**Background**
A consumer brand sells radio-controlled toys through toy shops and online. It wants a palm-sized toy quadcopter with a blade guard for beginners, who will fly it in living rooms and hit things. A contract manufacturer will build it, 200,000 a year. It is a cheap toy: after safety, low cost matters most. The manufacturer is an ordinary toy maker with moulding, toolmaking, metal pressing, decorating, electronics assembly and hand assembly lines. It buys motors, cells, fasteners, printed parts and packaging from the usual trade suppliers.

**Goals**
- Hover for 0.09 hours (5.4 minutes) on one charge at 3.7 V, drawing about 9.6 W.
- Still climb at half charge.
- Hit a flat wall from any side in level flight without a blade touching it.
- Survive falls of 1 m onto a hard floor. The player puts right whatever comes loose, and changes a broken propeller, without tools.
- Let the player change the battery by hand with a pull of no more than 15 N, and never connect it the wrong way round.
- Show nose from tail in a dim room.
- Look bright and metallic on the shelf.

**Constraints**
- No more than 165 x 165 mm over everything and 55 mm high, standing on the floor.
- No more than 55 g ready to fly.
- Flown indoors at 10 to 35 °C, among dust and hair.
- Works with the brand's 2.4 GHz transmitter at 25 m.
- The battery charges on the brand's 3.7 V USB charger, whose keyed plug has two 1 mm pins at 2.0 mm pitch. Transmitter and charger are separate products.
- Must pass the toy safety standards EN 71 and EN 62115.

---

**What four small rotors must lift**

I estimate the flying mass at 45 g, and nearly 50 g if mouldings, wires and solder come out heavy. Each rotor therefore carries 11 to 12.5 g in a hover and needs a reserve to climb. A 1 m fall brings 0.05 kg x 9.81 x 1 m = 0.5 J, often onto one leg or one side of the guard. That fall, not flight, loads the structure: full thrust bends an arm by only 0.23 N x 34 mm = 8 N mm.

**Propeller size against the 165 mm limit**

I place the rotors on a 76 mm square with 56.5 mm propellers, which leaves 19.5 mm between neighbouring discs.

A 45 mm propeller would make a smaller toy. For the same lift, power rises as the diameter falls: 9.6 x 56.5 / 45 = 12.1 W. That cuts the hover to 0.072 h and misses the target. A 65 mm propeller saves power, but with the same gaps the toy grows to 164 mm, which leaves under 1 mm for moulding spread and for nylon's swelling in damp air. It also asks 15% more torque for the same thrust.

**Direct drive**

Each propeller sits on the 1 mm shaft of a bought 7 x 20 mm coreless motor, which brings its own two sintered bushes. A geared rotor would let the motor run at a better speed. It adds a pinion, gear, shaft and two bushes per rotor, 20 pieces in all, and gear teeth that a crash can strip.

I estimate 23 g of thrust at 23,000 rpm and 1.3 mN m with 3.7 V at the motor.

- Hover at 45 g: 23,000 x √(11.25 / 23) = 16,100 rpm, and 1.3 x 11.25 / 23 = 0.64 mN m.
- The motor is rated at 0.9 mN m and stalls at 2.4 mN m.

A hover is within the rating. Full throttle is not, so it is for bursts only. Two propellers turn each way, on opposite diagonals, so their torques cancel. A gyro on the board closes the control loop.

**Keeping blades off the wall**

Four full ducts would shield best. At 61 mm diameter, 15 mm high and 0.8 mm thick they weigh 4 x π x 61 x 15 x 0.8 x 0.00114 = 10.5 g. An open guard and its arch come to about 4.4 g. The ducts would take a 50 g toy past 55 g.

The open guard is a nylon (PA6) rail, 1.6 mm square round the rotors, on eight struts. Its outside stands 7.35 mm beyond the blade tips. The gap from tip to rail is 5.7 mm, and a little under 5 mm at the struts. The rail lies just above the blades, so when the toy leans into its flight the rail leads even more.

Each of the four collars clips to a leg with two ramped hooks that catch by 0.5 mm. A hard knock should pull them off, at an estimated 8 N a leg, before anything breaks.

**Landing upside down**

The guard's top is at 36.7 mm and the propeller hubs end at 36.5 mm. On its back the toy would run its hubs 0.2 mm off the floor. A nylon arch over the body rises to 49.75 mm. The toy then leans on the arch and one side of the guard, and the hubs clear the floor by about 6 mm. Split pegs clip the arch into the guard.

**Two shells that hold everything**

A canopy and a lower shell, both 0.95 mm ABS, meet at 18.5 mm above the floor and close into hollow arms. ABS takes the red metallic paint well. Six 1.4 mm tapping screws join them, one in each arm and two in the body.

The canopy's crowns grip the motors: a 6.94 mm bore with four crush ribs reaching in to 6.8 mm. The hollow legs surround the cans. A ledge 0.4 mm below each can takes the push when a propeller is pressed on. Slots in the crown and a window in the leg let the propeller's wash reach the steel.

Soft TPE feet grip the floor. Four black ABS lamp covers hold the pod lamps, blue in front and red behind. An opal SAN light guide shows four lit ribs through the roof.

**A battery that slides home**

A loose cell behind a hatch would leave the player to push in a plug on two leads. Instead the cell lives in a closed ABS tray and lid, which slides into the tail and connects as it arrives. A key on the connector blocks it when it is upside down.

The cell is 280 mAh: 0.28 / 2.6 A = 0.108 h, or 0.09 h with a sixth left in it. At 30 C it gives 8.4 A, against 4 x 2 A for the motors at their current limit plus 0.11 A for the electronics.

The latch is a tongue in the belly, 17.3 mm long, 9 mm wide and 1.25 mm thick. The pack pushes it down 1.2 mm, a strain of 1.5 x 1.25 x 1.2 / 15.5² = 0.9%. ABS is usually allowed 1 to 1.5% for repeated snaps, but the sharp corners at the root still need a radius in the model, and the latch a life test. With contact friction I expect a pull of 5 to 10 N.

**Wires kept out of the tunnel**

A polypropylene bay roof, 0.8 mm thick, separates the pack from the board and wiring. Motor leads turn under the can, rise through a duct in the leg and run along the arm in three slotted combs to pads under the board. No wire crosses a moving joint. The aerial is a quarter wave, 31 mm at 2.4 GHz, and leaves through the roof.

**Moulding 200,000 a year**

At this volume every plastic piece is injection moulded, and I shape each for a mould that opens in one line. The leg windows are formed where the two halves meet on faces leaning 3°, so they need no slides. The propellers are polypropylene, which bends before it breaks. The flight board is a four-layer FR4 board, populated by machine.

**Order of assembly and repair**

1. Lay the canopy on its back. Fit the lamp covers, light guide and board.
2. Push in motors and lamps, press the leads into the combs and solder them.
3. Lay in the bay roof, close the lower shell with its feet and drive six screws.
4. Push the guard up over the legs, press on the propellers and clip in the arch.
5. Slide in the closed battery pack.

The player can change propellers, arch, guard and pack by hand. The arch must come off before the guard. A motor is soldered in, so changing one is workshop work.

**Check against the brief**

- Size: met, 147.2 x 147.2 x 49.75 mm against 165 x 165 x 55 mm.
- Mass: not shown yet. I estimate 45 g and at most about 50 g, against 55 g; the first toys are to be weighed.
- Hover of 0.09 h at 9.6 W: to be tested. It just holds at 45 g. At 50 g power rises by (50 / 45)^1.5 = 1.17 and the time falls to 0.077 h, a miss: then the mouldings must lose weight, or the cell grow to at least 0.28 x 1.17 = 0.33 Ah.
- Climb at half charge: to be tested. I expect 4 x 18 x 0.94 = 68 g of thrust, or 61 g when level, the 0.94 being for the safety transistor described below.
- Flat wall: to be tested. The guard leads the blades by 7.35 mm, but it bends in a hit, and a hard one can pull a collar off.
- Falls of 1 m: to be tested.
- Repair without tools: guard, arch and propellers need none, but whether a player's hands can manage their forces is to be tested.
- Battery pull: to be tested, 5 to 10 N expected. Wrong connection: met by the key, which strikes the header 0.4 mm before the pins.
- Nose from tail: met by lamp colour from below and from the side. The lamps shine down under black covers, so for the view from above the light guide's lamps must be blue in front and red behind. That isn't settled yet, and the view is to be tested.
- Metallic look: met by the finish.
- Range of 25 m: to be tested.
- Charger plug: met for the two 1 mm pins at 2.0 mm pitch; the fit of its key is to be tested.
- 10 to 35 °C: to be tested. The ABS motor seats' temperature over a flight is the open question.
- Dust and hair: to be tested, above all hair wound into the 0.8 mm gap under each hub.
- EN 71 and EN 62115: to be tested. The guard is open above and below, so fingers can reach the blades there. Firmware cuts all four motors when one draws a blocked rotor's current for 0.3 s. If fingers can still be hurt, the guard needs bars there.
- Cost: not costed.

One weak spot stays open. The pack puts the centre of mass about 4 mm aft, so each rear rotor carries 50 x (1 + 4 / 38) / 4 = 13.8 g. At half charge that limits level thrust to 50 x 16.9 / 13.8 = 61 g; if the climb test fails, the cell must move forward.

Two others could hurt a child, and I don't accept them:

- The switch itself cuts only the logic and lamps. Were the motor circuit held off by resistors alone, a motor's transistor that fails closed would start its rotor in the hand. One more power transistor therefore cuts the cell off from all four motors, both with the switch off and whenever the controller finds a motor drawing current unbidden. I allow it 15 milliohm. At full throttle it drops 7.3 x 0.015 = 0.11 V, or 3% of 3.7 V, which costs at most 6% of the thrust.
- Windows in the battery lid would show a swollen cell, but leave its foil open to a sharp point, and a pierced cell can catch fire. The lid is closed all over and moulded in clear ABS, which still shows the swelling but costs a little more than black.

design.py (build123d, millimetres) builds the pieces and their assembly, and ends with product, the parts list, where each made piece names the folder of its shop programs. Its other words: bodies: what moves as one, the first standing still; joins: how the copies of a body hold; joints: a tree, each at 0 in the pose drawn; after: joints that move first; holds_by: the pair that keeps a setting, or hand, or load; stops: copies that meet at the end of a range; cables: drawn only; order: each copy with the way it comes from, and how far; show: about six seconds of the product at work; comes_out: pulls right out; limbs: a latch, tab or flap that bends as part of its piece; yearly: how many are made in a year; spec: the ratings, loads, sizes and flows of such a product; drives: what moves each axis; balances: it walks, flies, swims or balances. Part 1 of 2:

FILE: design.py
"""Palm-sized toy quadcopter with a clip-on blade guard and a slide-in battery pack. The nose points to +y."""
import math
from functools import cache

from build123d import *


# Rotors. In a pod's own frame x points outboard along the arm.
ROTOR = 38  # half the side of the rotor square
REACH = ROTOR * math.sqrt(2)
POD_ANGLES = (135, 45, -45, -135)  # front left, front right, rear right, rear left
BLADE_ANGLES = (39, -22, -8, -26)

# Both shells
SEAM = 18.5  # height of the parting between canopy and lower shell
WALL = 0.95
PLAY = 0.1
SLIDE_PLAY = 0.2
HULL = [(11.4, 25.6), (17.5, -5), (13.8, -32.8), (0, -35)]  # right half of the outline at the seam
NOSE_Y, NOSE_R, NOSE_H = 24.5, 10.5, 7.2
GUIDE_YS, GUIDE_T = (-24, 5), 0.95  # ribs that guide the pack's sides and clamp the bay roof between the shells
ARM_HALF, ARM_FLARE, FLARE_LENGTH = 3.7, 2.3, 12
ARM_ROOT, ARM_END = -41.6, -2.6
POD_R, POD_H, POD_ROUND = 6.9, 3.7, 1.4

# Canopy
ROOF = [(-38, 20.8, 1), (-27, 24.6, 4.6), (-16, 27.2, 6.6), (-5, 28.4, 7.2), (6, 28.1, 7.7), (17, 26.4, 7.8), (28, 23, 7.4)]  # y, ridge height, fall to ROOF_HALF
ROOF_HALF, ROOF_SAG = 19, 0.36  # share of the fall that is reached half way out
HULL_DRAFT = 2
BORDER_H, BORDER_FRONT = 0.6, 7.2
PANEL = [(12.3, BORDER_FRONT), (15.5, -5.1), (11.9, -30.8), (0, -33)]  # inside of the raised border
BROW = [(17.8, 26.2), (27, 18.8)]  # y, z of the slope behind the nose
ARM_RIDGE, ARM_RISE, ARM_SIDE, ARM_GABLE = 3.5, 0.8, 22, 15  # height and its gain toward the pod; slopes of the side and top facets
CROWN_R, CROWN_TOP, CROWN_HOLE = 4.4, 29, 3.6
CROWN_SLOT, CROWN_SLOT_R, CROWN_SILL = 1.9, 2.8, 24
CROWN_FLARE, CROWN_BLEND, ARM_BLEND = 0.4, 1.2, 0.6  # the crown's foot spreads by the flare
VISOR_Y, VISOR_W, VISOR_L, VISOR_PROUD = 26.3, 14.4, 10.6, 0.3  # the oval on the nose
PIP_Y, PIP_D = -5.8, 2.4
AERIAL_Y, AERIAL_D = -24.8, 1.1
OUTER_RIB = [(9, 18.2, 1.8), (10.1, 15.8, 2.2), (10.6, 12.2, 2.3), (9.8, 7.8, 2.3), (9, 3, 2.1), (8.8, -2.6, 1.9), (8.9, -8.8, 1.7), (8.8, -14.8, 1.5), (8.4, -20.6, 1.3), (8, -25.2, 1.2)]  # x, y, width
INNER_RIB = [(5.4, 17.1, 2), (6.1, 14.6, 2.2), (6.4, 11.2, 2.3), (5.7, 6.8, 2.2), (4.7, 2, 2), (4.6, -3.4, 1.9), (4.8, -9.6, 1.7), (4.7, -15.4, 1.5), (4, -21.1, 1.3), (3.4, -25.8, 1.1)]
RIB_PROUD, RIB_ROUND = 0.7, 0.45
TIE_Y, TIE_W, TIE_T, SLEEVE_D = -20.5, 2, 1, 5.3  # ties of the light guide
POST_W, POST_L = 1, 3  # posts that back the board's nose and the bay roof's tail
COMBS, COMB_T, COMB_MOUTH = (-8.4, -18, -25), 1.05, 0.5  # slotted ribs in each arm, into which the leads are pressed

# Screws of shells and board
SCREW_D, SCREW_L, SHORT_SCREW_L, PILOT, CLEAR_HOLE = 1.4, 4.5, 4, 1.1, 1.6
SCREW_SEAT, BOSS_TIP, BOSS_D = 15.9, 16.85, 3.1
ARM_SCREW, BODY_SCREW = -13, (14.1, -5)
WELL_D, WELL_OUTSIDE, BOSS_SUNK = 3, 4.9, 1
TIP_ROOM = 0.5

BELLY, BELLY_DRAFT, CHIN = 10.65, 8, 13.7
CHIN_SLOPE, TAIL_SLOPE = [(21.8, BELLY), (26, 16.5)], [(29.4, BELLY), (33.2, SEAM)]  # distance from the middle, height
FLANGE_T, KEEL_HALF = 1, 2.5
LEG_TOP_R, LEG_KNEE_R, LEG_END_R, LEG_KNEE, LEG_END = 6.3, 4.75, 3, 7.6, 0.8  # the knee is level with the ledge under the motor
LEG_VENT_SILL, LEG_VENT_W = 8.6, 2.6  # the window that cools the motor
SHUT_OFF = 3  # lean of the faces on which a mould's halves shut
DUCT, DUCT_HALF = [(-3, 2.6), (-5.9, 5.5), (-8.5, SEAM + 1)], 2  # the wire duct's inboard face, and its half width at the floor
SILL, WINDOW_W = 10.8, 3
LOBE_X, LOBE_R = 8, 4.1
SHELF_R = 3.3
SHELF_FLAT, SHELF_ROOM = 0.15, 0.45  # a flat for the mould's gate on each right-hand shelf, and the room that the guard leaves for its stub
SHELF_FLAT_X = ROTOR + LOBE_X / math.sqrt(2) + SHELF_R - SHELF_FLAT
VENT_X, VENT_YS, VENT_L, VENT_W, VENT_ANGLE = 6, (-25.5, -21, -16.5, -12), 7.5, 2, 25
LATCH_ROOT, LATCH_TIP, LATCH_W, LATCH_T, LATCH_SLOT = -5.5, 11.8, 9, 1.25, 1
CATCH_Y, CATCH_W, CATCH_H, CATCH_LAND, CATCH_ANGLE, CATCH_LEAD = 10.2, 3.8, 1.3, 0.4, 45, 25
STOP_X, BACKING_X, STOP_T, STOP_H, STOP_END = 6.5, 2.5, 1.2, 3.6, 23.4
FOOT_D, FOOT_STEM, FOOT_BARB = 5, 2.2, 0.3

MOTOR_D, MOTOR_L, SHAFT_D, SHAFT_OUT, MOTOR_NOSE, MOTOR_LEAD_Y = 7, 20, 1, 5, 2.5, 1.4
MOTOR_TOP = 28
MOTOR_GRIP, MOTOR_SEAT = 0.06, 2.9  # the slotted crown's bore is this much tight, over this length
CRUSH_GRIP, CRUSH_R, CRUSH_FOOT = 0.2, 0.5, 22.4  # and its four crush ribs this much

# Propeller
PROP_D, PROP_Z, HUB_D, HUB_NECK, HUB_BELOW, HUB_ABOVE = 56.5, 33, 4.2, 3, 3.7, 3.5
HUB_BORE, HUB_VENT = 0.95, 0.6  # press fit on the motor's 1 mm shaft
BLADE = [(0.9, 2.3, 30), (4.4, 4, 29), (7.9, 5.8, 25), (11.4, 7.2, 20), (14.9, 7.9, 16), (18.4, 8, 13.5), (21.9, 7.5, 11.5), (25.4, 6.4, 10), (28.9, 4.9, 9)]  # radius, width, slope
BLADE_EDGE, BLADE_T, TIP_ROUND = 0.45, 0.9, 1.6

# Lamps: T-1 LED
LAMP_X, LAMP_D, LAMP_FLANGE, LAMP_FLANGE_T, LAMP_L = 9, 3, 3.8, 1, 5.2
LAMP_LEAD, LAMP_LEAD_Y, LAMP_LEAD_Z, LAMP_LEAD_L = 0.5, 1.27, 1.9, 4.3  # the leads are bent inboard, and the wires join their last millimetre

# Lamp covers: two prongs pass through a gate in the pod, and their toes hook into the leg
COVER_H = 3.6
GATE_W, GATE_H, PRONG_T, PRONG_END_R, TOE = 6.2, 2.3, 1.05, 4.05, 1.2

# Guard
GUARD_Z, GUARD_T, ARC_R, ARC_W, LINK_AT, LINK_W = 35.9, 1.6, 34.8, 1.6, 65.2, 2.2
STRUT_ANGLE = 45 + math.degrees(math.acos((LINK_AT - ROTOR) / ARC_R))
STRUT = [(7.2, 17.3), (15.3, 18.4), (33.6, 28.2), (34.3, GUARD_Z + 0.2)]  # radius, height
STRUT_W, STRUT_T, STRUT_DRAFT, STRUT_BEND, RIB_EDGE = 2.1, 2, 10, 3, 0.45
COLLAR_R, COLLAR_FOOT, COLLAR_TOP, COLLAR_OPEN = 7.9, 15.7, SEAM - 0.3, -3.2
SKIRT_R, SKIRT_T, SKIRT_HALF, SKIRT_FOOT = 7.1, 1.1, 3.8, 9.9
HOOK, HOOK_W, HOOK_ANGLE = 0.5, 2.4, 40
WEB, WEB_T = [(7.2, 15), (17.5, 18.9)], 1.2  # lower edge of the web under each strut's root
ARCH_RISE, ARCH_T, ARCH_SINK, ARCH_FOOT_X = 12.3, 1.3, 0.55, 11.9
PEG_X, PEG_L, PEG_ROOT = 11.75, 2.5, 0.6  # a split peg under each foot of the arch
CLAW_T, CLAW_W, CLAW_BARB, CLAW_ANGLE, CLAW_TIP = 0.7, 0.9, 0.35, 30, 1  # its two opposed claws
EYE_L, EYE_W, EYE_FOOT, EYE_RUN = 4.4, 2.4, 34, 2.6  # the link swells underneath, so that the cheeks beside the peg's slot fill and keep its whole section
ARCH_OUTSIDE = [(0.95, 26), (2.1, 41), (4.4, 49.4), (8, 57.1), (12.8, 64.9)]
ARCH_INSIDE = [(0.65, 40.4), (2.9, 50), (6.6, 57.9), (11, 65.5)]

# Battery pack
PACK_FOOT, PACK_TOP, PACK_WALL = BELLY + WALL + PLAY, SEAM - SLIDE_PLAY, 1.05
PACK_HALF, GRIP_HALF, GRIP_Y, TAIL_Y, TAIL_TIP, TRANSOM = 11.45, 11.8, -39.4, -45.1, -47.5, 2.6
PACK_SHOULDER, PACK_NOSE, PACK_NOSE_HALF, PACK_LEAD = 8, 14.5, 8, 0.6
PACK_SCREW_D, PACK_SCREW_L, PACK_PILOT, PACK_SCREW_SEAT = 1.2, 3.5, 0.95, 17.3
PACK_SCREWS = [(0, -42.9), (-6.2, 11), (6.2, 11)]
CELL_T, CELL_W, CELL_L, CELL_STRIP, CELL_REAR = 4, 20, 46.5, 4.5, -39.6  # pouch 402045 with its protection strip
SOCKET_W, SOCKET_L, SOCKET_H, SOCKET_FLANGE, SOCKET_REAR, PIN_PITCH, PIN_D, TAIL_D = 5.8, 5.7, 4.4, 0.8, 12.5, 2, 1, 0.8  # 2.0 mm pitch
KEY_W, KEY_H, KEY_L, END_ROOM = 1.6, 0.8, 3.3, 0.4  # the connector's polarising key, and the room at its end when the pack is home

# Bay roof: it lies on the seam, between the pack and the wiring
BAY_ROOF_T, BAY_ROOF_FRONT, BAY_ROOF_PLAY, BAY_ROOF_LEAD, HEAD_HOLE = 0.8, 18, 0.25, 0.3, 3.3
STRINGER_X, STRINGER_YS, STRINGER_H = 5.5, (-24, 14), 0.75

# Flight board
BOARD_Z, BOARD_T, BOARD_HOLE, SWITCH_HOLE, HEADER_HOLE = 20.2, 0.8, 1.7, 0.9, 1.1
BOARD = [(4.5, 28.5), (7, 25), (10.2, 15), (10.2, -17), (8.2, -22)]
BOARD_SCREWS = [(0, 12.3), (0, -14)]
HEADER_FRONT, HEADER_L, HEADER_W, HEADER_PINS_Y = 15.8, 4.6, 7.6, 19.4
SWITCH_Y = 25
PAD_X, PAD_YS, PAD_PITCH = 8.6, (9.5, -11.5), 2  # each arm's row of four wire pads
AERIAL_PAD = (1.3, -9.7)
MOTOR_WIRE, LAMP_WIRE, CELL_WIRE = 0.7, 0.3, 1.3  # over the insulation: thin-walled 28 AWG, enamelled, 22 AWG

# Power switch
SLIDE_SWITCH_L = 8.5  # body length along the travel
SLIDE_SWITCH_W = 3.7  # body width
SLIDE_SWITCH_H = 3.5  # body height, along the lever
SLIDE_SWITCH_TURN = 0  # 0: lever up from the board, 90: lever level with the board
SLIDE_SWITCH_MID = 1.75  # height of the body's middle above the board
SLIDE_SWITCH_LEVER = 4  # how far the lever stands out
SLIDE_SWITCH_LEVER_X = 2  # lever size along the travel
SLIDE_SWITCH_LEVER_Y = 1.5  # lever size across
SLIDE_SWITCH_TRAVEL = 2  # travel from one position to the next
SLIDE_SWITCH_WAYS = 2  # positions
SLIDE_SWITCH_PINS = [[-2.5, 0], [0, 0], [2.5, 0]]  # pins' places on the board, x and y
SLIDE_SWITCH_PEGS = []  # x of the frame's solder legs, if it has them
SLIDE_SWITCH_PIN = 0.6  # pin width

UP = (Align.CENTER, Align.CENTER, Align.MIN)
DOWN = (Align.CENTER, Align.CENTER, Align.MAX)
PODS = [Rot(0, 0, angle) * Pos(REACH, 0) for angle in POD_ANGLES]
SHELL_SCREWS = [*((pod * Pos(ARM_SCREW, 0)).position for pod in PODS), *(Vector(side * BODY_SCREW[0], BODY_SCREW[1]) for side in (-1, 1))]


def tan(degrees):
    return math.tan(math.radians(degrees))


def flat(points, plane=Plane.XY):
    """A polygon on a plane."""
    return Face(Wire.make_polygon([plane.from_local_coords(p) for p in points]))


def plan(half, z=0, inset=0):
    """A symmetric outline from its right half, given from nose to tail."""
    face = flat([*((-x, y) for x, y in half if x), *half[::-1]], Plane.XY.offset(z))
    return Face(face.outer_wire().offset_2d(-inset, kind=Kind.INTERSECTION)) if inset else face


def turned(points):
    """The solid of revolution of a profile of radii and heights."""
    return Solid.revolve(flat(points, Plane.XZ), 360, Axis.Z)


def past_slope(line, inset, way):
    """All that lies in front of a slope across the body: above it (way 1) or below it (way -1)."""
    (y0, z0), (y1, z1) = line
    normal = Vector(0, abs(z1 - z0), way * (y1 - y0)).normalized()
    face = Plane(Vector(0, y0, z0) - normal * inset, x_dir=(1, 0, 0), z_dir=normal)
    return Solid.make_box(60, 60, 30, face.shift_origin(face.from_local_coords((-30, -30))))


def flared_arm(low, high, grow, lean):
    """An arm between two heights: straight from the body, then flaring into the pod. Its sides lean in by lean."""
    start, centre = ARM_END - FLARE_LENGTH, ARM_HALF + (FLARE_LENGTH**2 + ARM_FLARE**2) / (2 * ARM_FLARE)
    below, above = (ARM_HALF + grow - (z - SEAM) * tan(lean) for z in (low, high))
    with BuildPart() as arm:
        with Locations((start, 0, low)):
            Box(FLARE_LENGTH, 2 * POD_R + 2, high - low, align=(Align.MIN, Align.CENTER, Align.MIN))
        with Locations((start, -centre, low), (start, centre, low)):
            Cone(centre - below, centre - above, high - low, align=UP, mode=Mode.SUBTRACT)
        extrude(flat([(-below, low), (below, low), (above, high), (-above, high)], Plane.YZ.offset(ARM_ROOT)), start - ARM_ROOT, dir=(1, 0, 0))
    return arm.part


def along_arm(half, rise=0):
    """A prism along an arm, from one half of its section."""
    section = flat([*half, *((-y, z) for y, z in half[::-1] if y)], Plane.YZ.offset(ARM_ROOT))
    return Solid.extrude(section, (ARM_END - ARM_ROOT, 0, rise))


def leg_radius(z):
    radius, height = (LEG_TOP_R, SEAM - FLANGE_T) if z > LEG_KNEE else (LEG_END_R, LEG_END)
    return LEG_KNEE_R + (radius - LEG_KNEE_R) * (z - LEG_KNEE) / (height - LEG_KNEE)


def lobe(radius, z):
    """The outline of the lobe outboard of a pod."""
    with BuildSketch(Plane.XY.offset(z)) as outline:
        with Locations((LOBE_X, 0)):
            Circle(radius)
            Rectangle(LOBE_X - 3, 2 * radius, align=(Align.MAX, Align.CENTER))
    return outline.sketch


@cache
def roof_solid():
    with BuildPart() as solid:
        for y, ridge, fall in ROOF:
            with BuildSketch(Plane.XZ.offset(-y)):
                with BuildLine():
                    for side in (-1, 1):
                        ThreePointArc((0, ridge), (side * ROOF_HALF / 2, ridge - ROOF_SAG * fall), (side * ROOF_HALF, ridge - fall))
                    Polyline((-ROOF_HALF, ridge - fall), (-ROOF_HALF, 8), (ROOF_HALF, 8), (ROOF_HALF, ridge - fall))
                make_face()
        loft()
    return solid.part.solid()


def roof(lift):
    """All that lies under the canopy's roof, raised by lift."""
    return roof_solid().moved(Pos(0, 0, lift))


def under_roof(depth):
    """All that lies deeper than depth inside the sloping roof."""
    return roof(-1.1 * depth)


def rib_outlines(grow, z):
    """The four wavy ribs in plan."""
    with BuildSketch(Plane.XY.offset(z)) as outlines:
        for rows in (OUTER_RIB, INNER_RIB):
            with BuildLine():
                middle = Edge.make_spline([(x, y, 0) for x, y, _ in rows])
                spots = [(Vector(x, y), middle.tangent_at((x, y, 0)) * (width / 2 + grow)) for x, y, width in rows]
                left = Spline(*(at + way.rotate(Axis.Z, 90) for at, way in spots))
                right = Spline(*(at - way.rotate(Axis.Z, 90) for at, way in spots))
                ThreePointArc(left @ 0, spots[0][0] - spots[0][1], right @ 0)
                ThreePointArc(left @ 1, spots[-1][0] + spots[-1][1], right @ 1)
            make_face()
        mirror(about=Plane.YZ)
    return outlines.sketch


@cache
def pod_head(inset):
    """The top of a pod with the crown that grips the motor: its outside (inset 0) or a surface inside it."""
    bore, shoulder = (MOTOR_D - MOTOR_GRIP) / 2, SEAM + POD_H - inset
    rim = [(0, SEAM - 1), (POD_R + 0.2 - inset, SEAM - 1), (POD_R - 0.2 * (POD_H - inset) - inset, shoulder)]
    crown = [(bore + 0.2, shoulder), (bore, MOTOR_TOP - MOTOR_SEAT), (bore, MOTOR_TOP), (0, MOTOR_TOP)] if inset else [(CROWN_R + 0.15 + CROWN_FLARE, shoulder), (CROWN_R + 0.13, shoulder + 2 * CROWN_FLARE), (CROWN_R, CROWN_TOP), (0, CROWN_TOP)]
    with BuildPart() as head:
        with BuildSketch(Plane.XZ):
            Polygon(*rim, *crown, align=None)
            fillet(vertices().filter_by(lambda v: abs(v.Y - shoulder) < 0.01).sort_by(Axis.X)[-1], POD_ROUND - inset)
            if not inset:
                fillet(vertices().group_by(Axis.Y)[-1].sort_by(Axis.X)[-1], 0.7)
                fillet(vertices().filter_by(lambda v: abs(v.Y - shoulder - 2 * CROWN_FLARE) < 0.01), CROWN_BLEND)
        revolve()
    return head.part.solid()


@cache
def canopy_form(inset):
    """Body, nose, arms and pods as one solid, running on under the seam: the outside (inset 0) or a surface inside it."""
    with BuildPart() as body:
        extrude(plan(HULL, SEAM - 1, inset), 13, taper=HULL_DRAFT)
        if inset:
            add(under_roof(inset), mode=Mode.INTERSECT)
        else:
            add(roof(BORDER_H), mode=Mode.INTERSECT)
            panel = Solid.extrude(plan([(ROOF_HALF - 1, 27), (ROOF_HALF - 1, BORDER_FRONT), *PANEL], SEAM), (0, 0, 12))
            add(panel - roof(0), mode=Mode.SUBTRACT)
        add(past_slope(BROW, inset, 1), mode=Mode.SUBTRACT)
    with BuildPart() as nose:
        with BuildSketch(Plane.XZ):
            with Locations((0, SEAM - 1)):
                Ellipse(NOSE_R + 0.08 - inset, NOSE_H + 1 - inset)
                Rectangle(NOSE_R + 1, NOSE_H + 0.98 - inset, align=Align.MIN, mode=Mode.INTERSECT)
        revolve()
    dome = Pos(0, NOSE_Y) * Rot(0, 0, -90) * nose.part
    ridge = SEAM + ARM_RIDGE - 1.05 * inset
    with BuildPart() as arm:
        add(flared_arm(SEAM - 1, ridge + ARM_RISE + 0.1, -1.1 * inset, ARM_SIDE))
        add(along_arm([(POD_R, SEAM - 3), (POD_R, ridge - POD_R * tan(ARM_GABLE)), (0, ridge)], ARM_RISE), mode=Mode.INTERSECT)
        add(pod_head(inset))
    with BuildPart() as form:
        add(body.part)
        add(dome)
        add([pod * arm.part for pod in PODS])
        if not inset:
            steep = form.edges().filter_by(GeomType.LINE).filter_by(lambda e: abs(e.tangent_at().Z) > 0.5 and abs(e.center().X) < ROOF_HALF)
            fillet([e for e in steep if abs(abs(e.center().X) - abs(e.center().Y)) < 2 * ARM_HALF and e.center().Z < SEAM + 2], ARM_BLEND)  # the arms' roots
            with BuildSketch(Plane.XY.offset(SEAM), mode=Mode.PRIVATE) as visor:
                with Locations((0, VISOR_Y)):
                    Ellipse(VISOR_W / 2, VISOR_L / 2)
            add(extrude(visor.sketch, NOSE_H + 1, mode=Mode.PRIVATE) & Pos(0, 0, VISOR_PROUD) * dome)
    return form.part


def wire_gates():
    """The notches through which the lamp covers' prongs and the lamps' leads enter the pods."""
    gate = Solid.make_box(POD_R + 1 - MOTOR_D / 2, GATE_W, GATE_H + 1, Plane((MOTOR_D / 2, -GATE_W / 2, SEAM - 1)))
    return [pod * gate for pod in PODS]


def guide_ribs(z):
    """The plan of the ribs that reach from the hull to the pack's sides."""
    with BuildSketch(Plane.XY.offset(z)) as ribs:
        with Locations(*((PACK_HALF + SLIDE_PLAY, y) for y in GUIDE_YS)):
            Rectangle(5, GUIDE_T, align=(Align.MIN, Align.CENTER))
        mirror(about=Plane.YZ)
    return ribs.sketch


def screw_boss(height):
    """A boss for a tapping screw, cored through its whole height, with a degree of draft inside and out."""
    draft, mouth = height * tan(1.05), PILOT / 2 + 0.04
    return turned([(mouth, 0), (BOSS_D / 2, 0), (BOSS_D / 2 + draft, height), (mouth - draft, height)])


@cache
def make_canopy():
    tips = [*((at.X, at.Y, BOSS_TIP) for at in SHELL_SCREWS), *((x, y, BOARD_Z + BOARD_T) for x, y in BOARD_SCREWS)]
    with BuildPart() as comb:
        with BuildSketch(Plane.YZ):
            Polygon((MOTOR_WIRE + COMB_MOUTH, SEAM), (ARM_HALF + 0.5, SEAM), (ARM_HALF + 0.5, SEAM + 5), (MOTOR_WIRE - 0.06, SEAM + 5), (MOTOR_WIRE, SEAM + COMB_MOUTH), align=None)
            mirror(about=Plane.YZ)
        extrude(amount=COMB_T / 2, both=True)
    with BuildPart() as bosses:
        with Locations(*tips):
            add(screw_boss(9))
        with BuildSketch(Plane.XY.offset(BOARD_Z + BOARD_T)):  # backs the board behind the switch
            with Locations((0, SWITCH_Y + 2.3)):
                Rectangle(POST_L, POST_W)
        extrude(amount=9, taper=-1)
        extrude(guide_ribs(SEAM + BAY_ROOF_T), 9, dir=(0, 0, 1), taper=-1)
        with BuildSketch(Plane.XY.offset(SEAM + BAY_ROOF_T)):
            with Locations((0, HULL[-1][1] + 0.3)):
                Rectangle(POST_W, POST_L, align=(Align.CENTER, Align.MIN))
        extrude(amount=9, taper=-1)
        add([pod * Pos(x, 0) * comb.part for pod in PODS for x in COMBS])
        crush_rib = turned([(0, CRUSH_FOOT), (0.15, CRUSH_FOOT), (CRUSH_R - 0.1, CRUSH_FOOT + 0.8), (CRUSH_R, MOTOR_TOP + 0.2), (0, MOTOR_TOP + 0.2)])
        add([pod * Rot(0, 0, angle) * Pos((MOTOR_D - CRUSH_GRIP) / 2 + CRUSH_R, 0) * crush_rib for pod in PODS for angle in range(45, 360, 90)])
    with BuildPart() as slot:
        with BuildSketch(Plane.YZ.offset(CROWN_SLOT_R)):
            Polygon((-CROWN_SLOT / 2 + 0.2, CROWN_SILL), (CROWN_SLOT / 2 - 0.2, CROWN_SILL), (CROWN_SLOT / 2 + 0.1, CROWN_TOP + 1), (-CROWN_SLOT / 2 - 0.1, CROWN_TOP + 1), align=None)
        extrude(amount=CROWN_R)
    slots = rib_outlines(SLIDE_PLAY, SEAM + 3)
    with BuildPart() as canopy:
        add(canopy_form(0))
        with Locations((0, PIP_Y, CROWN_TOP)):  # the gate's pip
            Cylinder(PIP_D / 2, 1.2, align=DOWN)
        split(bisect_by=Plane.XY.offset(SEAM))
        add(canopy_form(WALL) - bosses.part, mode=Mode.SUBTRACT)
        with Locations(*((at.X, at.Y, BOSS_TIP) for at in SHELL_SCREWS)):  # the bosses reach down into the lower shell
            add(screw_boss(SEAM - BOSS_TIP))
        extrude(slots, 9, dir=(0, 0, 1), mode=Mode.SUBTRACT)
        with BuildSketch(Plane.XY.offset(SEAM + 3)):
            with Locations((0, AERIAL_Y)):
                SlotOverall(3.6, AERIAL_D + 0.4, rotation=90)
        extrude(amount=9, mode=Mode.SUBTRACT)
        add([pod * Rot(0, 0, angle) * slot.part for pod in PODS for angle in range(0, 360, 90)], mode=Mode.SUBTRACT)
        with Locations(*(pod * Pos(0, 0, MOTOR_TOP) for pod in PODS)):
            Cylinder(CROWN_HOLE / 2, 2, align=UP, mode=Mode.SUBTRACT)
        add(wire_gates(), mode=Mode.SUBTRACT)
    return canopy.part


@cache
def make_light_guide():
    outlines, feet = rib_outlines(0, SEAM), [(x, y, BOARD_Z + BOARD_T) for x, y in BOARD_SCREWS]
    with BuildPart() as ribs:
        extrude(outlines, 12, dir=(0, 0, 1))
        add(roof(RIB_PROUD), mode=Mode.INTERSECT)
        fillet([edge for edge in ribs.edges() if min(v.Z for v in edge.vertices()) > SEAM + 1], RIB_ROUND)
    with BuildPart() as guide:
        with BuildSketch(Plane.XY.offset(SEAM)):  # ties under the roof
            for y in (*(y for _, y in BOARD_SCREWS), TIE_Y):
                with Locations((0, y)):
                    Rectangle(2 * min(OUTER_RIB, key=lambda row: abs(row[1] - y))[0], TIE_W)
        extrude(amount=12)
        add(under_roof(WALL + TIE_T), mode=Mode.SUBTRACT)
        with Locations(*feet):  # sleeves round the canopy's bosses: the board holds them against the roof
            Cone(SLEEVE_D / 2, SLEEVE_D / 2 + 0.15, 9, align=UP)
            Cone(BOSS_D / 2 + PLAY, BOSS_D / 2 + PLAY + 0.15, 9, align=UP, mode=Mode.SUBTRACT)
        with BuildSketch(Plane.XY.offset(BOARD_Z + BOARD_T)):  # fork in which the aerial is wedged
            with Locations(*((side * (AERIAL_D / 2 + 0.55), TIE_Y) for side in (-1, 1))):
                Rectangle(1, TIE_W - 0.7)
        extrude(amount=5, taper=-3)
        add(under_roof(WALL + 0.03), mode=Mode.INTERSECT)
        add(ribs.part - under_roof(WALL + TIE_T))
    return guide.part


@cache
def make_lamp_cover():
    outline, bore, tunnel = lobe(LOBE_R, SEAM), leg_radius(SEAM) - WALL - PLAY, GATE_W - 2 * PRONG_T
    with BuildPart() as prongs:  # snug in the gate; the lower shell closes over the toes and locks them
        add(turned([(PRONG_END_R, SEAM - TOE), (bore - 0.3, SEAM - TOE), (bore, SEAM), (LOBE_X, SEAM), (LOBE_X, SEAM + GATE_H), (PRONG_END_R, SEAM + GATE_H)]))
        Box(LOBE_X, GATE_W, 2 * CROWN_TOP, align=(Align.MIN, Align.CENTER, Align.CENTER), mode=Mode.INTERSECT)
    with BuildPart() as cover:
        extrude(outline, COVER_H, taper=2)
        fillet(cover.edges().group_by(Axis.Z)[-1], 0.8)
        add(Pos(PLAY, 0) * pod_head(0), mode=Mode.SUBTRACT)
        Cylinder(POD_R - 0.3, CROWN_TOP, align=UP, mode=Mode.SUBTRACT)
        add(prongs.part)
        with Locations((LAMP_X, 0, SEAM)):  # the step that keeps the lamp's flange down, and room for its leads and their joints
            Cylinder(LAMP_FLANGE / 2 + PLAY, LAMP_FLANGE_T + PLAY, align=UP, mode=Mode.SUBTRACT)
        with Locations((LAMP_X + 0.45, 0, SEAM)):
            Box(LAMP_X, LAMP_FLANGE - 0.4, GATE_H + PLAY, align=(Align.MAX, Align.CENTER, Align.MIN), mode=Mode.SUBTRACT)
        with Locations((LAMP_X - LAMP_FLANGE / 2, 0, SEAM + GATE_H + PLAY)):
            Box(LAMP_X, tunnel, SEAM, align=(Align.MAX, Align.CENTER, Align.MAX), mode=Mode.SUBTRACT)
    return cover.part


@cache
def lower_form(inset):
    """Belly, chin, arms and legs as one solid, running on above the seam: the outside (inset 0) or a surface inside it."""
    top, under = SEAM + 1, SEAM - FLANGE_T
    with BuildPart() as belly:
        extrude(plan(HULL, top, inset - tan(BELLY_DRAFT)), top - BELLY - inset, dir=(0, 0, -1), taper=BELLY_DRAFT)
        add([past_slope(CHIN_SLOPE, inset, -1), Rot(0, 0, 180) * past_slope(TAIL_SLOPE, inset, -1)], mode=Mode.SUBTRACT)
        if not inset:
            fillet(belly.edges().group_by(Axis.Z)[0], 0.9)
    with BuildPart() as chin:
        with BuildSketch(Plane.XZ):
            with BuildLine():
                side = ThreePointArc((NOSE_R - inset, SEAM), (NOSE_R - 1.2 - 0.85 * inset, SEAM - 3 + 0.55 * inset), (NOSE_R - 4 - 0.3 * inset, CHIN + inset))
                Polyline(side @ 1, (0, CHIN + inset), (0, top), (NOSE_R - inset, top), side @ 0)
            make_face()
        revolve()
    with BuildPart() as duct:
        with BuildSketch(Plane.XZ):
            Polygon(*((x + inset, z + inset * share) for (x, z), share in zip(DUCT, (1, 0.45, 0))), (0, top), (0, DUCT[0][1] + inset), align=None)
        extrude(amount=POD_R, both=True)
        add(along_arm([(DUCT_HALF - inset, 0), (DUCT_HALF + 0.9 - inset, top + 1)]).moved(Pos(-ARM_END + 1, 0)), mode=Mode.INTERSECT)
        fillet(duct.edges().filter_by(lambda e: e.center().X < DUCT[0][0] and abs(e.center().Y) > 0.5 and abs(e.tangent_at().Z) > 0.3), 1.3 - inset)
    with BuildPart() as leg:
        add(along_arm([(ARM_HALF - 0.3 - 0.8 * inset, top), (ARM_HALF - 0.3 - 0.85 * inset, under + 0.2 + 0.55 * inset), (KEEL_HALF - 0.65 * inset, SCREW_SEAT + inset)]))
        if not inset:
            add(flared_arm(under, top, 0, -3))
        if inset:  # the ledge backs the motor when a propeller is pressed on; round the can the bore is 0.35 clear
            ledge = [(MOTOR_D / 2 - 0.35, LEG_KNEE)] if inset == WALL else []
            add(turned([(0, LEG_END + inset), (leg_radius(LEG_END + inset) - inset, LEG_END + inset), *ledge, (LEG_KNEE_R - inset, LEG_KNEE), (leg_radius(top) - inset, top), (0, top)]))
        else:
            add(turned([(0, LEG_END), (LEG_END_R - 0.4, LEG_END), (leg_radius(LEG_END + 0.5), LEG_END + 0.5), (LEG_KNEE_R, LEG_KNEE), (LEG_TOP_R, under), (POD_R - 0.05, under), (POD_R + 0.05, top), (0, top)]))
        add(duct.part)
    with BuildPart() as form:
        add(belly.part)
        add(Pos(0, NOSE_Y) * Rot(0, 0, -90) * chin.part)
        add([pod * leg.part for pod in PODS])
    return form.part


def leg_window(sill, width):
    """A window in a leg's +x side, up to the flange: its inner and its outer part, whose jambs are drafted opposite ways from a cone that rises from the sill's edge."""
    narrow, wide, foot, top = width / 2, width / 2 + 0.12, leg_radius(sill) + 0.08, SEAM + 1
    edge = turned([(0, sill), (foot, sill), (foot + (top - sill) * tan(SHUT_OFF), top), (0, top)])
    spans = ((narrow, wide, top), (wide, narrow, SEAM - FLANGE_T))  # the inner part runs on through the flange's bore as a shallow groove
    inner, outer = (Solid.extrude(flat([(-low, sill), (low, sill), (high, head), (-high, head)], Plane.YZ), (POD_R, 0, 0)) for low, high, head in spans)
    return inner & edge, outer - edge


def leg_windows():
    """Each leg has two windows on whose sills the guard's hooks catch, and one outboard, through which the propeller's wash reaches the motor."""
    kinds = [(90, leg_window(SILL, WINDOW_W)), (-90, leg_window(SILL, WINDOW_W)), (0, leg_window(LEG_VENT_SILL, LEG_VENT_W))]
    return [[pod * Rot(0, 0, turn) * parts[k] for pod in PODS for turn, parts in kinds] for k in (0, 1)]


def catch_section(grow=0):
    """The latch's catch seen from the side, grown on top and behind: a long lead-in, a land, and the face that draws the pack home."""
    floor, high, land = BELLY + WALL, CATCH_H + grow, CATCH_Y - CATCH_LAND - 2 * grow
    return flat([(land - high / tan(CATCH_LEAD), floor), (CATCH_Y + CATCH_H / tan(CATCH_ANGLE), floor), (CATCH_Y - grow / tan(CATCH_ANGLE), floor + high), (land, floor + high)], Plane.YZ)


def bay_mouth():
    """The opening in the tail through which the pack slides."""
    half = PACK_HALF + SLIDE_PLAY
    mouth = flat([(-half + 0.1, BELLY + WALL), (half - 0.1, BELLY + WALL), (half + 0.02, SEAM + 1), (-half - 0.02, SEAM + 1)], Plane.XZ.offset(TAIL_SLOPE[0][0] - 1.5))
    return Solid.extrude(mouth, (0, -8, 0))


@cache
def make_lower_shell():
    floor = BELLY + WALL
    wells = [(side * BODY_SCREW[0], BODY_SCREW[1], BELLY) for side in (-1, 1)]
    with BuildPart() as inside:
        with Locations(*wells):
            Cone(WELL_OUTSIDE / 2 + 0.03, WELL_OUTSIDE / 2 - 0.09, BOSS_TIP - BELLY, align=UP)
        with BuildSketch(Plane.XY.offset(BELLY)):  # ribs that stop the pack's nose and back the header
            for x, y in ((STOP_X, PACK_NOSE), (BACKING_X, HEADER_FRONT + HEADER_L + SLIDE_PLAY)):
                with Locations((-x, y), (x, y)):
                    Rectangle(STOP_T, STOP_END - y, align=(Align.CENTER, Align.MIN))
        extrude(amount=STOP_H, taper=1)
        extrude(guide_ribs(SEAM), SEAM - BELLY, dir=(0, 0, -1), taper=-0.6)
        with Locations(*(pod * Pos(ARM_SCREW, 0, BOSS_TIP - 0.3) for pod in PODS)):  # sockets for the canopy's bosses: both halves of an arm bend as one
            Box(BOSS_D + 2.6, 2 * ARM_HALF, BOSS_SUNK + 0.3, align=UP)
            Cylinder(BOSS_D / 2 + PLAY, BOSS_SUNK + 0.3, align=UP, mode=Mode.SUBTRACT)
    shelf = lobe(SHELF_R, SEAM) - Pos(0, 0, SEAM) * Circle(POD_R - 0.5)
    with BuildPart() as shell:
        add(lower_form(0))
        split(bisect_by=Plane.XY.offset(SEAM), keep=Keep.BOTTOM)
        extrude([face for pod in PODS for face in (pod * shelf).faces()], FLANGE_T, dir=(0, 0, -1))
        split(bisect_by=Plane.YZ.offset(SHELF_FLAT_X), keep=Keep.BOTTOM)  # the gates' flats
        add(lower_form(WALL) - inside.part, mode=Mode.SUBTRACT)
        add(bay_mouth(), mode=Mode.SUBTRACT)
        for parts in leg_windows():
            add(parts, mode=Mode.SUBTRACT)
        with Locations(*wells):
            Cone(WELL_D / 2 + 0.05, WELL_D / 2 - 0.05, SCREW_SEAT - BELLY, align=UP, mode=Mode.SUBTRACT)
        with Locations(*((at.X, at.Y, SCREW_SEAT) for at in SHELL_SCREWS)):
            Cylinder(CLEAR_HOLE / 2, 3, mode=Mode.SUBTRACT)
        with Locations(*(pod * Pos(LAMP_X, 0, SEAM) for pod in PODS)):
            Cylinder(LAMP_D / 2 + PLAY, 3, mode=Mode.SUBTRACT)
        with Locations(*(pod * Pos(0, 0, LEG_END) for pod in PODS)):
            Cylinder(FOOT_STEM / 2, 2.5, mode=Mode.SUBTRACT)
        with BuildSketch(Plane.XY.offset(BELLY)):  # a raised panel thickens the latch's tongue and its root
            with Locations((0, (LATCH_ROOT + LATCH_TIP) / 2)):
                RectangleRounded(LATCH_W + 5, LATCH_TIP - LATCH_ROOT + 6, 1.5)
        extrude(amount=WALL - LATCH_T)
        with BuildSketch(Plane.XY.offset(floor)):
            with Locations((0, LATCH_ROOT)):  # slot round the tongue
                Rectangle(LATCH_W + 2 * LATCH_SLOT, LATCH_TIP - LATCH_ROOT + LATCH_SLOT, align=(Align.CENTER, Align.MIN))
                Rectangle(LATCH_W, LATCH_TIP - LATCH_ROOT, align=(Align.CENTER, Align.MIN), mode=Mode.SUBTRACT)
            for side in (-1, 1):  # vents
                with Locations(*((side * VENT_X, y) for y in VENT_YS)):
                    SlotOverall(VENT_L, VENT_W, rotation=-side * VENT_ANGLE)
        extrude(amount=-LATCH_T, mode=Mode.SUBTRACT)
        extrude(catch_section(), CATCH_W / 2, both=True)
        with Locations((0, SWITCH_Y, CHIN)):
            Box(SLIDE_SWITCH_LEVER_X + SLIDE_SWITCH_TRAVEL + 1, SLIDE_SWITCH_LEVER_Y + 1, 2 * WALL + 0.2, mode=Mode.SUBTRACT)
    return shell.part


@cache
def make_bay_roof():
    outline = plan(HULL, 0, WALL + BAY_ROOF_PLAY)
    with BuildPart() as plate:
        with BuildSketch(Plane.XY.offset(SEAM)):
            add(outline)
            split(bisect_by=Plane.XZ.offset(-BAY_ROOF_FRONT))
            with Locations((0, HEADER_FRONT - BAY_ROOF_PLAY)):
                Rectangle(HEADER_W + 2 * BAY_ROOF_PLAY, HEADER_L, align=(Align.CENTER, Align.MIN), mode=Mode.SUBTRACT)
            with Locations(*((side * (BODY_SCREW[0] + 2), BODY_SCREW[1]) for side in (-1, 1))):  # the canopy's bosses locate it
                SlotCenterToCenter(4, BOSS_D + 0.4, mode=Mode.SUBTRACT)
            with Locations(*BOARD_SCREWS):
                Circle(HEAD_HOLE / 2, mode=Mode.SUBTRACT)
        extrude(amount=BAY_ROOF_T, dir=(0, 0, 1))
        under = plate.edges().group_by(Axis.Z)[0]
        chamfer([*under.sort_by(Axis.Y)[:2], *under.filter_by(lambda e: e.is_closed)], BAY_ROOF_LEAD)
        with BuildSketch(Plane.XY.offset(SEAM + BAY_ROOF_T)):  # stringers stiffen it and keep a room for the wires under the board
            with Locations(*((side * STRINGER_X, sum(STRINGER_YS) / 2) for side in (-1, 1))):
                SlotOverall(STRINGER_YS[1] - STRINGER_YS[0], BAY_ROOF_T, rotation=90)
        extrude(amount=STRINGER_H)
    return plate.part


@cache
def make_foot():
    neck, barb = LEG_END + WALL, FOOT_STEM / 2 + FOOT_BARB
    with BuildPart() as foot:
        add(turned([(0, 0), (FOOT_D / 2, 0), (FOOT_D / 2, LEG_END), (FOOT_STEM / 2, LEG_END), (FOOT_STEM / 2, neck), (barb, neck), (barb, neck + 0.25), (0.8, neck + 1.2), (0, neck + 1.2)]))
        fillet(foot.edges().group_by(Axis.Z)[0], 0.5)
    return foot.part


@cache
def propeller(hand):
    """hand 1 turns anticlockwise seen from above, hand -1 clockwise."""
    with BuildPart() as blade:
        for radius, width, slope in BLADE:
            lead, lift = hand * width / 2, width / 2 * tan(slope)
            with BuildSketch(Plane.YZ.offset(radius)):
                with BuildLine():
                    back = ThreePointArc((-lead, BLADE_EDGE / 2 - lift), (0, BLADE_T - BLADE_EDGE / 2), (lead, BLADE_EDGE / 2 + lift))
                    Polyline(back @ 1, (lead, lift - BLADE_EDGE / 2), (-lead, -lift - BLADE_EDGE / 2), back @ 0)
                make_face()
        loft()
        with BuildSketch():  # the squared tip with its round corners
            Polygon((0, -10.5), (PROP_D / 2, -2.35), (PROP_D / 2, 2.35), (0, 10.5), align=None)
            fillet(vertices().group_by(Axis.X)[-1], TIP_ROUND)
        extrude(amount=3, both=True, mode=Mode.INTERSECT)
    with BuildPart() as prop:
        with BuildSketch(Plane.XZ):
            with BuildLine():
                spinner = TangentArc((HUB_D / 2, 1.3), (0.8, HUB_ABOVE), tangent=(0, 1))
                Polyline(spinner @ 1, (0, HUB_ABOVE), (0, -HUB_BELOW), (HUB_NECK / 2 - 0.05, -HUB_BELOW), (HUB_NECK / 2 + 0.05, -1.9), (HUB_D / 2, -1.3), spinner @ 0)
            make_face()
        revolve()
        with PolarLocations(0, 2):
            add(blade.part)
        add(hub_bore(), mode=Mode.SUBTRACT)
        Cylinder(HUB_VENT / 2, HUB_ABOVE, align=UP, mode=Mode.SUBTRACT)
    return prop.part


def hub_bore():
    """The seat for the motor's shaft, with its lead-in; the shaft ends on the step."""
    step = MOTOR_TOP + SHAFT_OUT - PROP_Z
    return turned([(0, -HUB_BELOW), (HUB_BORE / 2 + 0.2, -HUB_BELOW), (HUB_BORE / 2, 0.3 - HUB_BELOW), (HUB_BORE / 2, step), (0, step)])


def make_clockwise_propeller():
    return propeller(-1)


def make_anticlockwise_propeller():
    return propeller(1)


@cache
def guard_mount():
    """The collar round one leg, with its skirts and hooks and its two struts."""
    under = SEAM - FLANGE_T
    outline, recess = lobe(LOBE_R + 0.25, SEAM), lobe(SHELF_R + PLAY, SEAM)
    stub_room = split(lobe(SHELF_R + SHELF_ROOM, SEAM), Plane.YZ.offset(LAMP_X), mode=Mode.PRIVATE)  # at the end only: the shelf's flanks keep the collar from twisting onto the lamp
    with BuildPart() as skirts:
        add(turned([(0, SKIRT_FOOT), (SKIRT_R - 0.3, SKIRT_FOOT), (SKIRT_R + 0.05, SKIRT_FOOT + 0.8), (SKIRT_R + 0.5, under - 0.5), (0, under - 0.5)]))
        with BuildSketch(Plane.XZ):
            Polygon((COLLAR_OPEN + 0.8, SKIRT_FOOT), (SKIRT_HALF - 0.8, SKIRT_FOOT), (SKIRT_HALF, under), (COLLAR_OPEN + 0.1, under), align=None)
        extrude(amount=COLLAR_R, both=True, mode=Mode.INTERSECT)
    with BuildPart() as hooks:  # their ramps bear on the sills' edges: they draw the collar up, and let go at a pull of about 8 N a leg
        edge, back = leg_radius(SILL), SKIRT_R - SKIRT_T + 0.2
        tip, heel = SILL + HOOK * tan(HOOK_ANGLE), SILL - (back - edge) * tan(HOOK_ANGLE)
        add(turned([(edge - HOOK, tip), (back, heel), (back + 0.3, heel), (back + 0.3, tip + 2.8), (edge - HOOK, tip + 0.3)]))
        Box(HOOK_W, 2 * COLLAR_R, 2 * SEAM, mode=Mode.INTERSECT)
    with BuildPart() as strut:
        with BuildLine(Plane.XZ) as path:
            FilletPolyline(*STRUT, radius=STRUT_BEND)
        with BuildSketch(Plane(path.line @ 0, x_dir=(0, 1, 0), z_dir=path.line % 0)):
            Trapezoid(STRUT_W, STRUT_T, 90 - STRUT_DRAFT, rotation=180)
            fillet(vertices(), RIB_EDGE)
        sweep()
        with BuildSketch(Plane.XZ):
            Polygon(*WEB, *STRUT[1::-1], align=None)
        extrude(amount=WEB_T / 2, both=True)
    with BuildPart() as mount:
        with BuildSketch(Plane.XY.offset(COLLAR_TOP)) as collar:  # clear of the lamp cover: its ledge stops it on the leg's flange
            Circle(COLLAR_R)
            add(Pos(0, 0, -SEAM) * outline)
            fillet([v for v in collar.vertices() if abs(math.hypot(v.X, v.Y) - COLLAR_R) < 0.01 and v.X > 0], 1)
            split(bisect_by=Plane.YZ.offset(COLLAR_OPEN))
        extrude(amount=COLLAR_FOOT - COLLAR_TOP)
        fillet(mount.faces().sort_by(Axis.Z)[0].edges().filter_by(lambda e: e.center().X > COLLAR_OPEN + 0.1), 0.6)
        add(skirts.part)
        add([Rot(0, 0, side * STRUT_ANGLE) * strut.part for side in (-1, 1)])
        add(collar_room(), mode=Mode.SUBTRACT)
        extrude(recess + stub_room, FLANGE_T + 0.05, dir=(0, 0, -1), mode=Mode.SUBTRACT)
        with Locations((LAMP_X, 0, SEAM)):  # the lamp shines down through the lobe
            Cylinder(LAMP_D / 2 + SLIDE_PLAY, 8, mode=Mode.SUBTRACT)
        add(hooks.part)
    return mount.part


def collar_room():
    """The room in a collar for the leg and its flange."""
    ledge = SEAM - FLANGE_T - 0.05
    return turned([(0, SKIRT_FOOT), (SKIRT_R - SKIRT_T, SKIRT_FOOT), (leg_radius(ledge) + PLAY, ledge), (POD_R + PLAY, ledge), (POD_R + PLAY, SEAM + 1), (0, SEAM + 1)])


@cache
def make_guard():
    with BuildPart() as ring:
        with BuildSketch(Plane.XY.offset(GUARD_Z)) as rail:
            for side, mode in ((1, Mode.ADD), (-1, Mode.SUBTRACT)):
                with GridLocations(2 * ROTOR, 2 * ROTOR, 2, 2):
                    Circle(ARC_R + side * ARC_W / 2, mode=mode)
                for turn in (0, 90):
                    Rectangle(2 * LINK_AT + side * LINK_W, 2 * ROTOR, rotation=turn, mode=mode)
            fillet([v for v in rail.vertices() if min(abs(v.X), abs(v.Y)) < ROTOR / 2], 1.5)
        extrude(amount=GUARD_T / 2, both=True)
        fillet(ring.edges().filter_by(Plane.XY), RIB_EDGE)
    with BuildPart() as eye:  # the swelling under each slot
        with BuildSketch(Plane.XY.offset(EYE_FOOT)):
            SlotOverall(EYE_L, EYE_W)
        with BuildSketch(Plane.XY.offset(GUARD_Z)):
            SlotOverall(EYE_L + 2 * EYE_RUN, EYE_W + PLAY)
        loft()
    with BuildPart() as guard:
        add(ring.part)
        add([pod * guard_mount() for pod in PODS])
        with GridLocations(2 * PEG_X, 2 * LINK_AT, 2, 2):
            add(eye.part)
            with Locations((0, 0, EYE_FOOT)):  # slots for the arch's pegs
                Box(PEG_L + PLAY, CLAW_W + 2 * PLAY, 2 * GUARD_T, align=UP, mode=Mode.SUBTRACT)
    return guard.part


def under_arch(lift):
    """All that lies under the arch's underside, raised by lift."""
    foot = GUARD_Z + GUARD_T / 2 - ARCH_SINK
    radius = (LINK_AT**2 + ARCH_RISE**2) / (2 * ARCH_RISE)
    return Solid.make_cylinder(radius + lift, 60, Plane((-30, 0, foot + ARCH_RISE - radius), x_dir=(0, 0, -1), z_dir=(1, 0, 0)))


@cache
def make_arch():
    foot, face = GUARD_Z + GUARD_T / 2, PEG_L / 2
    barb, tip = EYE_FOOT - CLAW_BARB * tan(CLAW_ANGLE), EYE_FOOT - CLAW_TIP
    with BuildPart() as peg:  # the barbs point both ways, so a side knock drives one further home; a pull of about 8 N draws the peg
        with BuildSketch(Plane.XZ):
            Polygon((0, foot), (face - CLAW_T, foot), (face - CLAW_T, tip), (face - 0.05, tip), (face + CLAW_BARB, barb - 0.1), (face + CLAW_BARB, barb), (face, EYE_FOOT), (face, foot + PEG_ROOT), (0, foot + PEG_ROOT), align=None)
            mirror(about=Plane.YZ)
        extrude(amount=CLAW_W / 2, both=True)
    with BuildPart() as arch:
        with BuildSketch(Plane.XY.offset(foot - 2)):
            with BuildLine():
                outside = Spline(*ARCH_OUTSIDE, tangents=((0, 1), (0.6, 0.8)))
                inside = Spline(*ARCH_INSIDE)
                ThreePointArc(outside @ 1, (ARCH_FOOT_X + 0.3, LINK_AT + 0.9), inside @ 1)
                crotch = TangentArc((0, ARCH_INSIDE[0][1] - 0.55), inside @ 0, tangent=(1, 0))
                Polyline(crotch @ 0, (0, 0), (ARCH_OUTSIDE[0][0], 0), outside @ 0)
            make_face()
            mirror(about=Plane.YZ)
            mirror(about=Plane.XZ)
        extrude(amount=ARCH_RISE + 5)
        add(under_arch(ARCH_T) - under_arch(0), mode=Mode.INTERSECT)
        fillet([edge for edge in arch.faces().filter_by(GeomType.CYLINDER).sort_by(SortBy.AREA)[-1].edges() if abs(edge.center().Y) < LINK_AT - 1 and edge.length > 5], RIB_EDGE)
        split(bisect_by=Plane.XY.offset(foot))
        with GridLocations(2 * PEG_X, 2 * LINK_AT, 2, 2):
            add(peg.part)
    return arch.part


def pack_plan(z, inset=0, shorter=0):
    """The pack's outline without its grip, with the tail drawn in by shorter."""
    return plan([(PACK_NOSE_HALF, PACK_NOSE), (PACK_HALF, PACK_SHOULDER), (PACK_HALF, TAIL_Y + shorter), (0, TAIL_TIP + shorter)], z, inset)


def grip_plan(z, inset=0, shorter=0):
    return plan([(GRIP_HALF, GRIP_Y + 2 * inset), (GRIP_HALF, TAIL_Y + shorter), (0, TAIL_TIP + shorter)], z, inset)

@cache
def make_battery_tray():
    rim, floor, boss = PACK_TOP - PACK_WALL, PACK_FOOT + PACK_WALL, PACK_SCREW_SEAT - PACK_WALL
    with BuildPart() as room:
        loft([pack_plan(floor, PACK_WALL + 0.1, TRANSOM - 0.3), pack_plan(rim, PACK_WALL, 0.15)])
        with Locations(*((x, y, floor) for x, y in PACK_SCREWS)):
            Cone(1.55, 1.45, boss - floor, align=UP, mode=Mode.SUBTRACT)
        with BuildSketch(Plane.XY.offset(floor)):  # ribs behind the socket's flange
            with Locations(*((side * SOCKET_W / 2, SOCKET_REAR - 0.05) for side in (-1, 1))):
                Rectangle(STOP_T, 3.5, align=(Align.CENTER, Align.MAX))
        extrude(amount=2.8, mode=Mode.SUBTRACT)
        with BuildSketch(Plane.YZ):  # hood over the catch's pocket, ahead of the cell
            Polygon((CELL_REAR + CELL_L + SLIDE_PLAY, floor), (SOCKET_REAR - SLIDE_PLAY, floor), (CATCH_Y + 0.6, floor + CATCH_H + PLAY), (CATCH_Y - 0.9, floor + CATCH_H + PLAY), align=None)
        extrude(amount=SOCKET_W / 2 + 0.3, both=True, mode=Mode.SUBTRACT)
    with BuildPart() as tray:
        loft([pack_plan(PACK_FOOT, 0.1, TRANSOM), pack_plan(rim, 0, 0.1)])
        chamfer(tray.edges().group_by(Axis.Z)[0].sort_by(Axis.Y)[-3:], PACK_LEAD)
        loft([grip_plan(PACK_FOOT, 0.1, TRANSOM), grip_plan(rim)])
        extrude(grip_plan(rim), PACK_WALL, dir=(0, 0, 1))
        extrude(grip_plan(rim, PACK_WALL), PACK_WALL, dir=(0, 0, 1), mode=Mode.SUBTRACT)
        add(room.part, mode=Mode.SUBTRACT)
        with Locations(*((x, y, boss) for x, y in PACK_SCREWS)):
            Cylinder(PACK_PILOT / 2, boss - PACK_SCREW_SEAT + PACK_SCREW_L + TIP_ROOM, align=DOWN, mode=Mode.SUBTRACT)
        add(socket_gate(), mode=Mode.SUBTRACT)
        add(catch_pocket(), mode=Mode.SUBTRACT)
    return tray.part


def catch_pocket():
    """The blind pocket under the tray's nose."""
    return extrude(catch_section(0.15), CATCH_W / 2 + 2 * SLIDE_PLAY, both=True, mode=Mode.PRIVATE)


def socket_gate():
    """The notch in the tray's nose."""
    half, floor = SOCKET_W / 2 + 0.05, PACK_FOOT + PACK_WALL
    return Solid.extrude(flat([(-half, floor), (half, floor), (half + 0.1, PACK_TOP), (-half - 0.1, PACK_TOP)], Plane.XZ.offset(1.5 - PACK_NOSE)), (0, 2.5, 0))


@cache
def make_battery_lid():
    rim, boss = PACK_TOP - PACK_WALL, PACK_SCREW_SEAT - PACK_WALL
    half, slope = GRIP_HALF - PACK_WALL - PLAY, (TAIL_Y - TAIL_TIP) / GRIP_HALF
    tip = TAIL_TIP + (PACK_WALL + PLAY) * math.hypot(1, slope)
    with BuildPart() as lid:
        extrude(plan([(PACK_NOSE_HALF, PACK_NOSE), (PACK_HALF, PACK_SHOULDER), (PACK_HALF, GRIP_Y + PLAY), (half, GRIP_Y + PLAY), (half, tip + half * slope), (0, tip)], rim), PACK_WALL, dir=(0, 0, 1))
        chamfer(lid.edges().group_by(Axis.Z)[-1].sort_by(Axis.Y)[-3:], PACK_LEAD)
        with Locations(*((x, y, boss) for x, y in PACK_SCREWS)):
            Cone(2, 2.2, rim - boss, align=UP)
            Cylinder(PACK_SCREW_D / 2 + PLAY, 2, align=UP, mode=Mode.SUBTRACT)
            with Locations((0, 0, PACK_WALL)):
                Cylinder(PACK_SCREW_D + 0.05, 2, align=UP, mode=Mode.SUBTRACT)
    return lid.part


@cache
def make_flight_board():
    with BuildPart() as board:
        extrude(plan(BOARD), BOARD_T, dir=(0, 0, 1))
        with Locations(*BOARD_SCREWS):
            Hole(BOARD_HOLE / 2)
        with Locations(*((x, SWITCH_Y) for x, _ in SLIDE_SWITCH_PINS)):
            Hole(SWITCH_HOLE / 2)
        with Locations(*((side * PIN_PITCH / 2, HEADER_PINS_Y) for side in (-1, 1))):
            Hole(HEADER_HOLE / 2)
    return board.part


def make_motor_can():
    with BuildPart() as can:
        Cylinder(MOTOR_D / 2, MOTOR_L, align=DOWN)
        fillet(can.edges().group_by(Axis.Z)[-1], 0.4)
        Cylinder(MOTOR_NOSE / 2, 0.5, align=UP)  # front sintered bush
        with Locations((0, 0, -MOTOR_L)):
            Cylinder(MOTOR_D / 2 - 0.5, 0.8, mode=Mode.SUBTRACT)  # the brush cap lies inside the rim
        with Locations((0, 0, 0.5)):
            Hole(SHAFT_D / 2 + 0.03, MOTOR_L - 1.5)
    return can.part


def make_motor_shaft():
    with BuildPart() as shaft:
        with Locations((0, 0, SHAFT_OUT)):
            Cylinder(SHAFT_D / 2, SHAFT_OUT + MOTOR_L - 3, align=DOWN)
        chamfer(shaft.edges().group_by(Axis.Z)[-1], 0.1)
    return shaft.part


def make_lamp():
    with BuildPart() as lamp:
        Cylinder(LAMP_D / 2, LAMP_L - LAMP_FLANGE_T, align=DOWN)
        fillet(lamp.edges().group_by(Axis.Z)[0], LAMP_D / 2 - 0.1)
        Cylinder(LAMP_FLANGE / 2, LAMP_FLANGE_T, align=UP)
        for side in (-1, 1):
            with BuildLine(Plane.XZ.offset(side * LAMP_LEAD_Y)):
                FilletPolyline((0, LAMP_FLANGE_T), (0, LAMP_LEAD_Z), (-LAMP_LEAD_L, LAMP_LEAD_Z), radius=LAMP_LEAD)
            with BuildSketch(Plane((0, -side * LAMP_LEAD_Y, LAMP_FLANGE_T))):
                Rectangle(LAMP_LEAD, LAMP_LEAD)
            sweep()
    return lamp.part


def make_cell():
    with BuildPart() as cell:
        Box(CELL_W, CELL_L - CELL_STRIP, CELL_T, align=(Align.CENTER, Align.MIN, Align.MIN))
        fillet(cell.edges().filter_by(Axis.Y), 0.3 * CELL_T)
        fillet(cell.faces().sort_by(Axis.Y)[0].edges(), 0.12 * CELL_T)
    return cell.part


def make_protection_strip():
    with BuildPart() as strip:
        with Locations((0, CELL_L, CELL_T / 2)):
            Box(CELL_W - 1.5, CELL_STRIP, CELL_T - 0.4, align=(Align.CENTER, Align.MAX, Align.CENTER))
        fillet(strip.faces().sort_by(Axis.Y)[-1].edges(), 0.5)
    return strip.part


def make_battery_socket():
    with BuildPart() as socket:
        Box(SOCKET_W, SOCKET_L, SOCKET_H, align=(Align.CENTER, Align.MIN, Align.MIN))
        chamfer(socket.faces().sort_by(Axis.Y)[-1].edges(), 0.5)
        with Locations((0, SOCKET_L, SOCKET_H - 0.5)):  # upside down, this key strikes the header before the pins meet
            Box(KEY_W, KEY_L, KEY_H + 0.5, align=(Align.CENTER, Align.MAX, Align.MIN))
        Box(SOCKET_W + 1.6, SOCKET_FLANGE, SOCKET_H, align=(Align.CENTER, Align.MIN, Align.MIN))
        with Locations(*(Location((side * PIN_PITCH / 2, SOCKET_L, SOCKET_H / 2), (90, 0, 0)) for side in (-1, 1))):
            Cylinder(PIN_D / 2 + 0.02, 3.5, align=UP, mode=Mode.SUBTRACT)
    return socket.part


def make_battery_header():
    middle = PACK_FOOT + PACK_WALL + SOCKET_H / 2 - BOARD_Z
    depth = SOCKET_REAR + SOCKET_L + END_ROOM - HEADER_FRONT
    with BuildPart() as header:
        Box(HEADER_W, HEADER_L, SOCKET_H / 2 + 0.8 - middle, align=(Align.CENTER, Align.MIN, Align.MAX))
        with Locations((0, 0, middle)):
            Box(SOCKET_W + 0.3, depth, SOCKET_H + 0.3, align=(Align.CENTER, Align.MIN, Align.CENTER), mode=Mode.SUBTRACT)
            Box(KEY_W + 1, depth, SOCKET_H / 2 + KEY_H + 0.5, align=(Align.CENTER, Align.MIN, Align.MIN), mode=Mode.SUBTRACT)
        for side in (-1, 1):
            with Locations(Location((side * PIN_PITCH / 2, depth, middle), (90, 0, 0))):
                Cylinder(PIN_D / 2, depth - 0.8, align=UP)
                with Locations((0, 0, depth - 0.8)):
                    Cone(PIN_D / 2, PIN_D / 5, 0.4, align=UP)
            with Locations((side * PIN_PITCH / 2, HEADER_PINS_Y - HEADER_FRONT)):
                Cylinder(TAIL_D / 2, BOARD_T + 0.9, align=UP)
    return header.part


def make_slide_switch_body():
    run = SLIDE_SWITCH_TRAVEL * (SLIDE_SWITCH_WAYS - 1)
    with BuildPart() as body:
        with Locations(Location((0, 0, SLIDE_SWITCH_MID), (SLIDE_SWITCH_TURN, 0, 0))):
            Box(SLIDE_SWITCH_L - 0.4, SLIDE_SWITCH_W - 0.4, SLIDE_SWITCH_H)  # base
            with Locations((0, 0, 0.4)):
                Box(SLIDE_SWITCH_L, SLIDE_SWITCH_W, SLIDE_SWITCH_H - 0.8)  # steel frame folded round it
            with Locations((0, 0, SLIDE_SWITCH_H / 2)):
                Box(SLIDE_SWITCH_LEVER_X + run + 0.2, SLIDE_SWITCH_LEVER_Y + 0.2, 2, mode=Mode.SUBTRACT)
        with Locations(*[(x, y, -1.2) for x, y in SLIDE_SWITCH_PINS]):
            Box(SLIDE_SWITCH_PIN, 0.4, 4)
        for x in SLIDE_SWITCH_PEGS:
            with Locations((x, 0, -1)):
                Box(0.3, 1.1, 4)
    return body.part


def make_slide_switch_lever():
    with BuildPart() as lever:  # drawn at the -x end of its travel
        with Locations(Location((-SLIDE_SWITCH_TRAVEL * (SLIDE_SWITCH_WAYS - 1) / 2, 0, SLIDE_SWITCH_MID), (SLIDE_SWITCH_TURN, 0, 0))):
            with Locations((0, 0, SLIDE_SWITCH_H / 2 - 0.95)):
                Box(SLIDE_SWITCH_LEVER_X, SLIDE_SWITCH_LEVER_Y, SLIDE_SWITCH_LEVER + 0.95, align=(Align.CENTER, Align.CENTER, Align.MIN))
    return lever.part
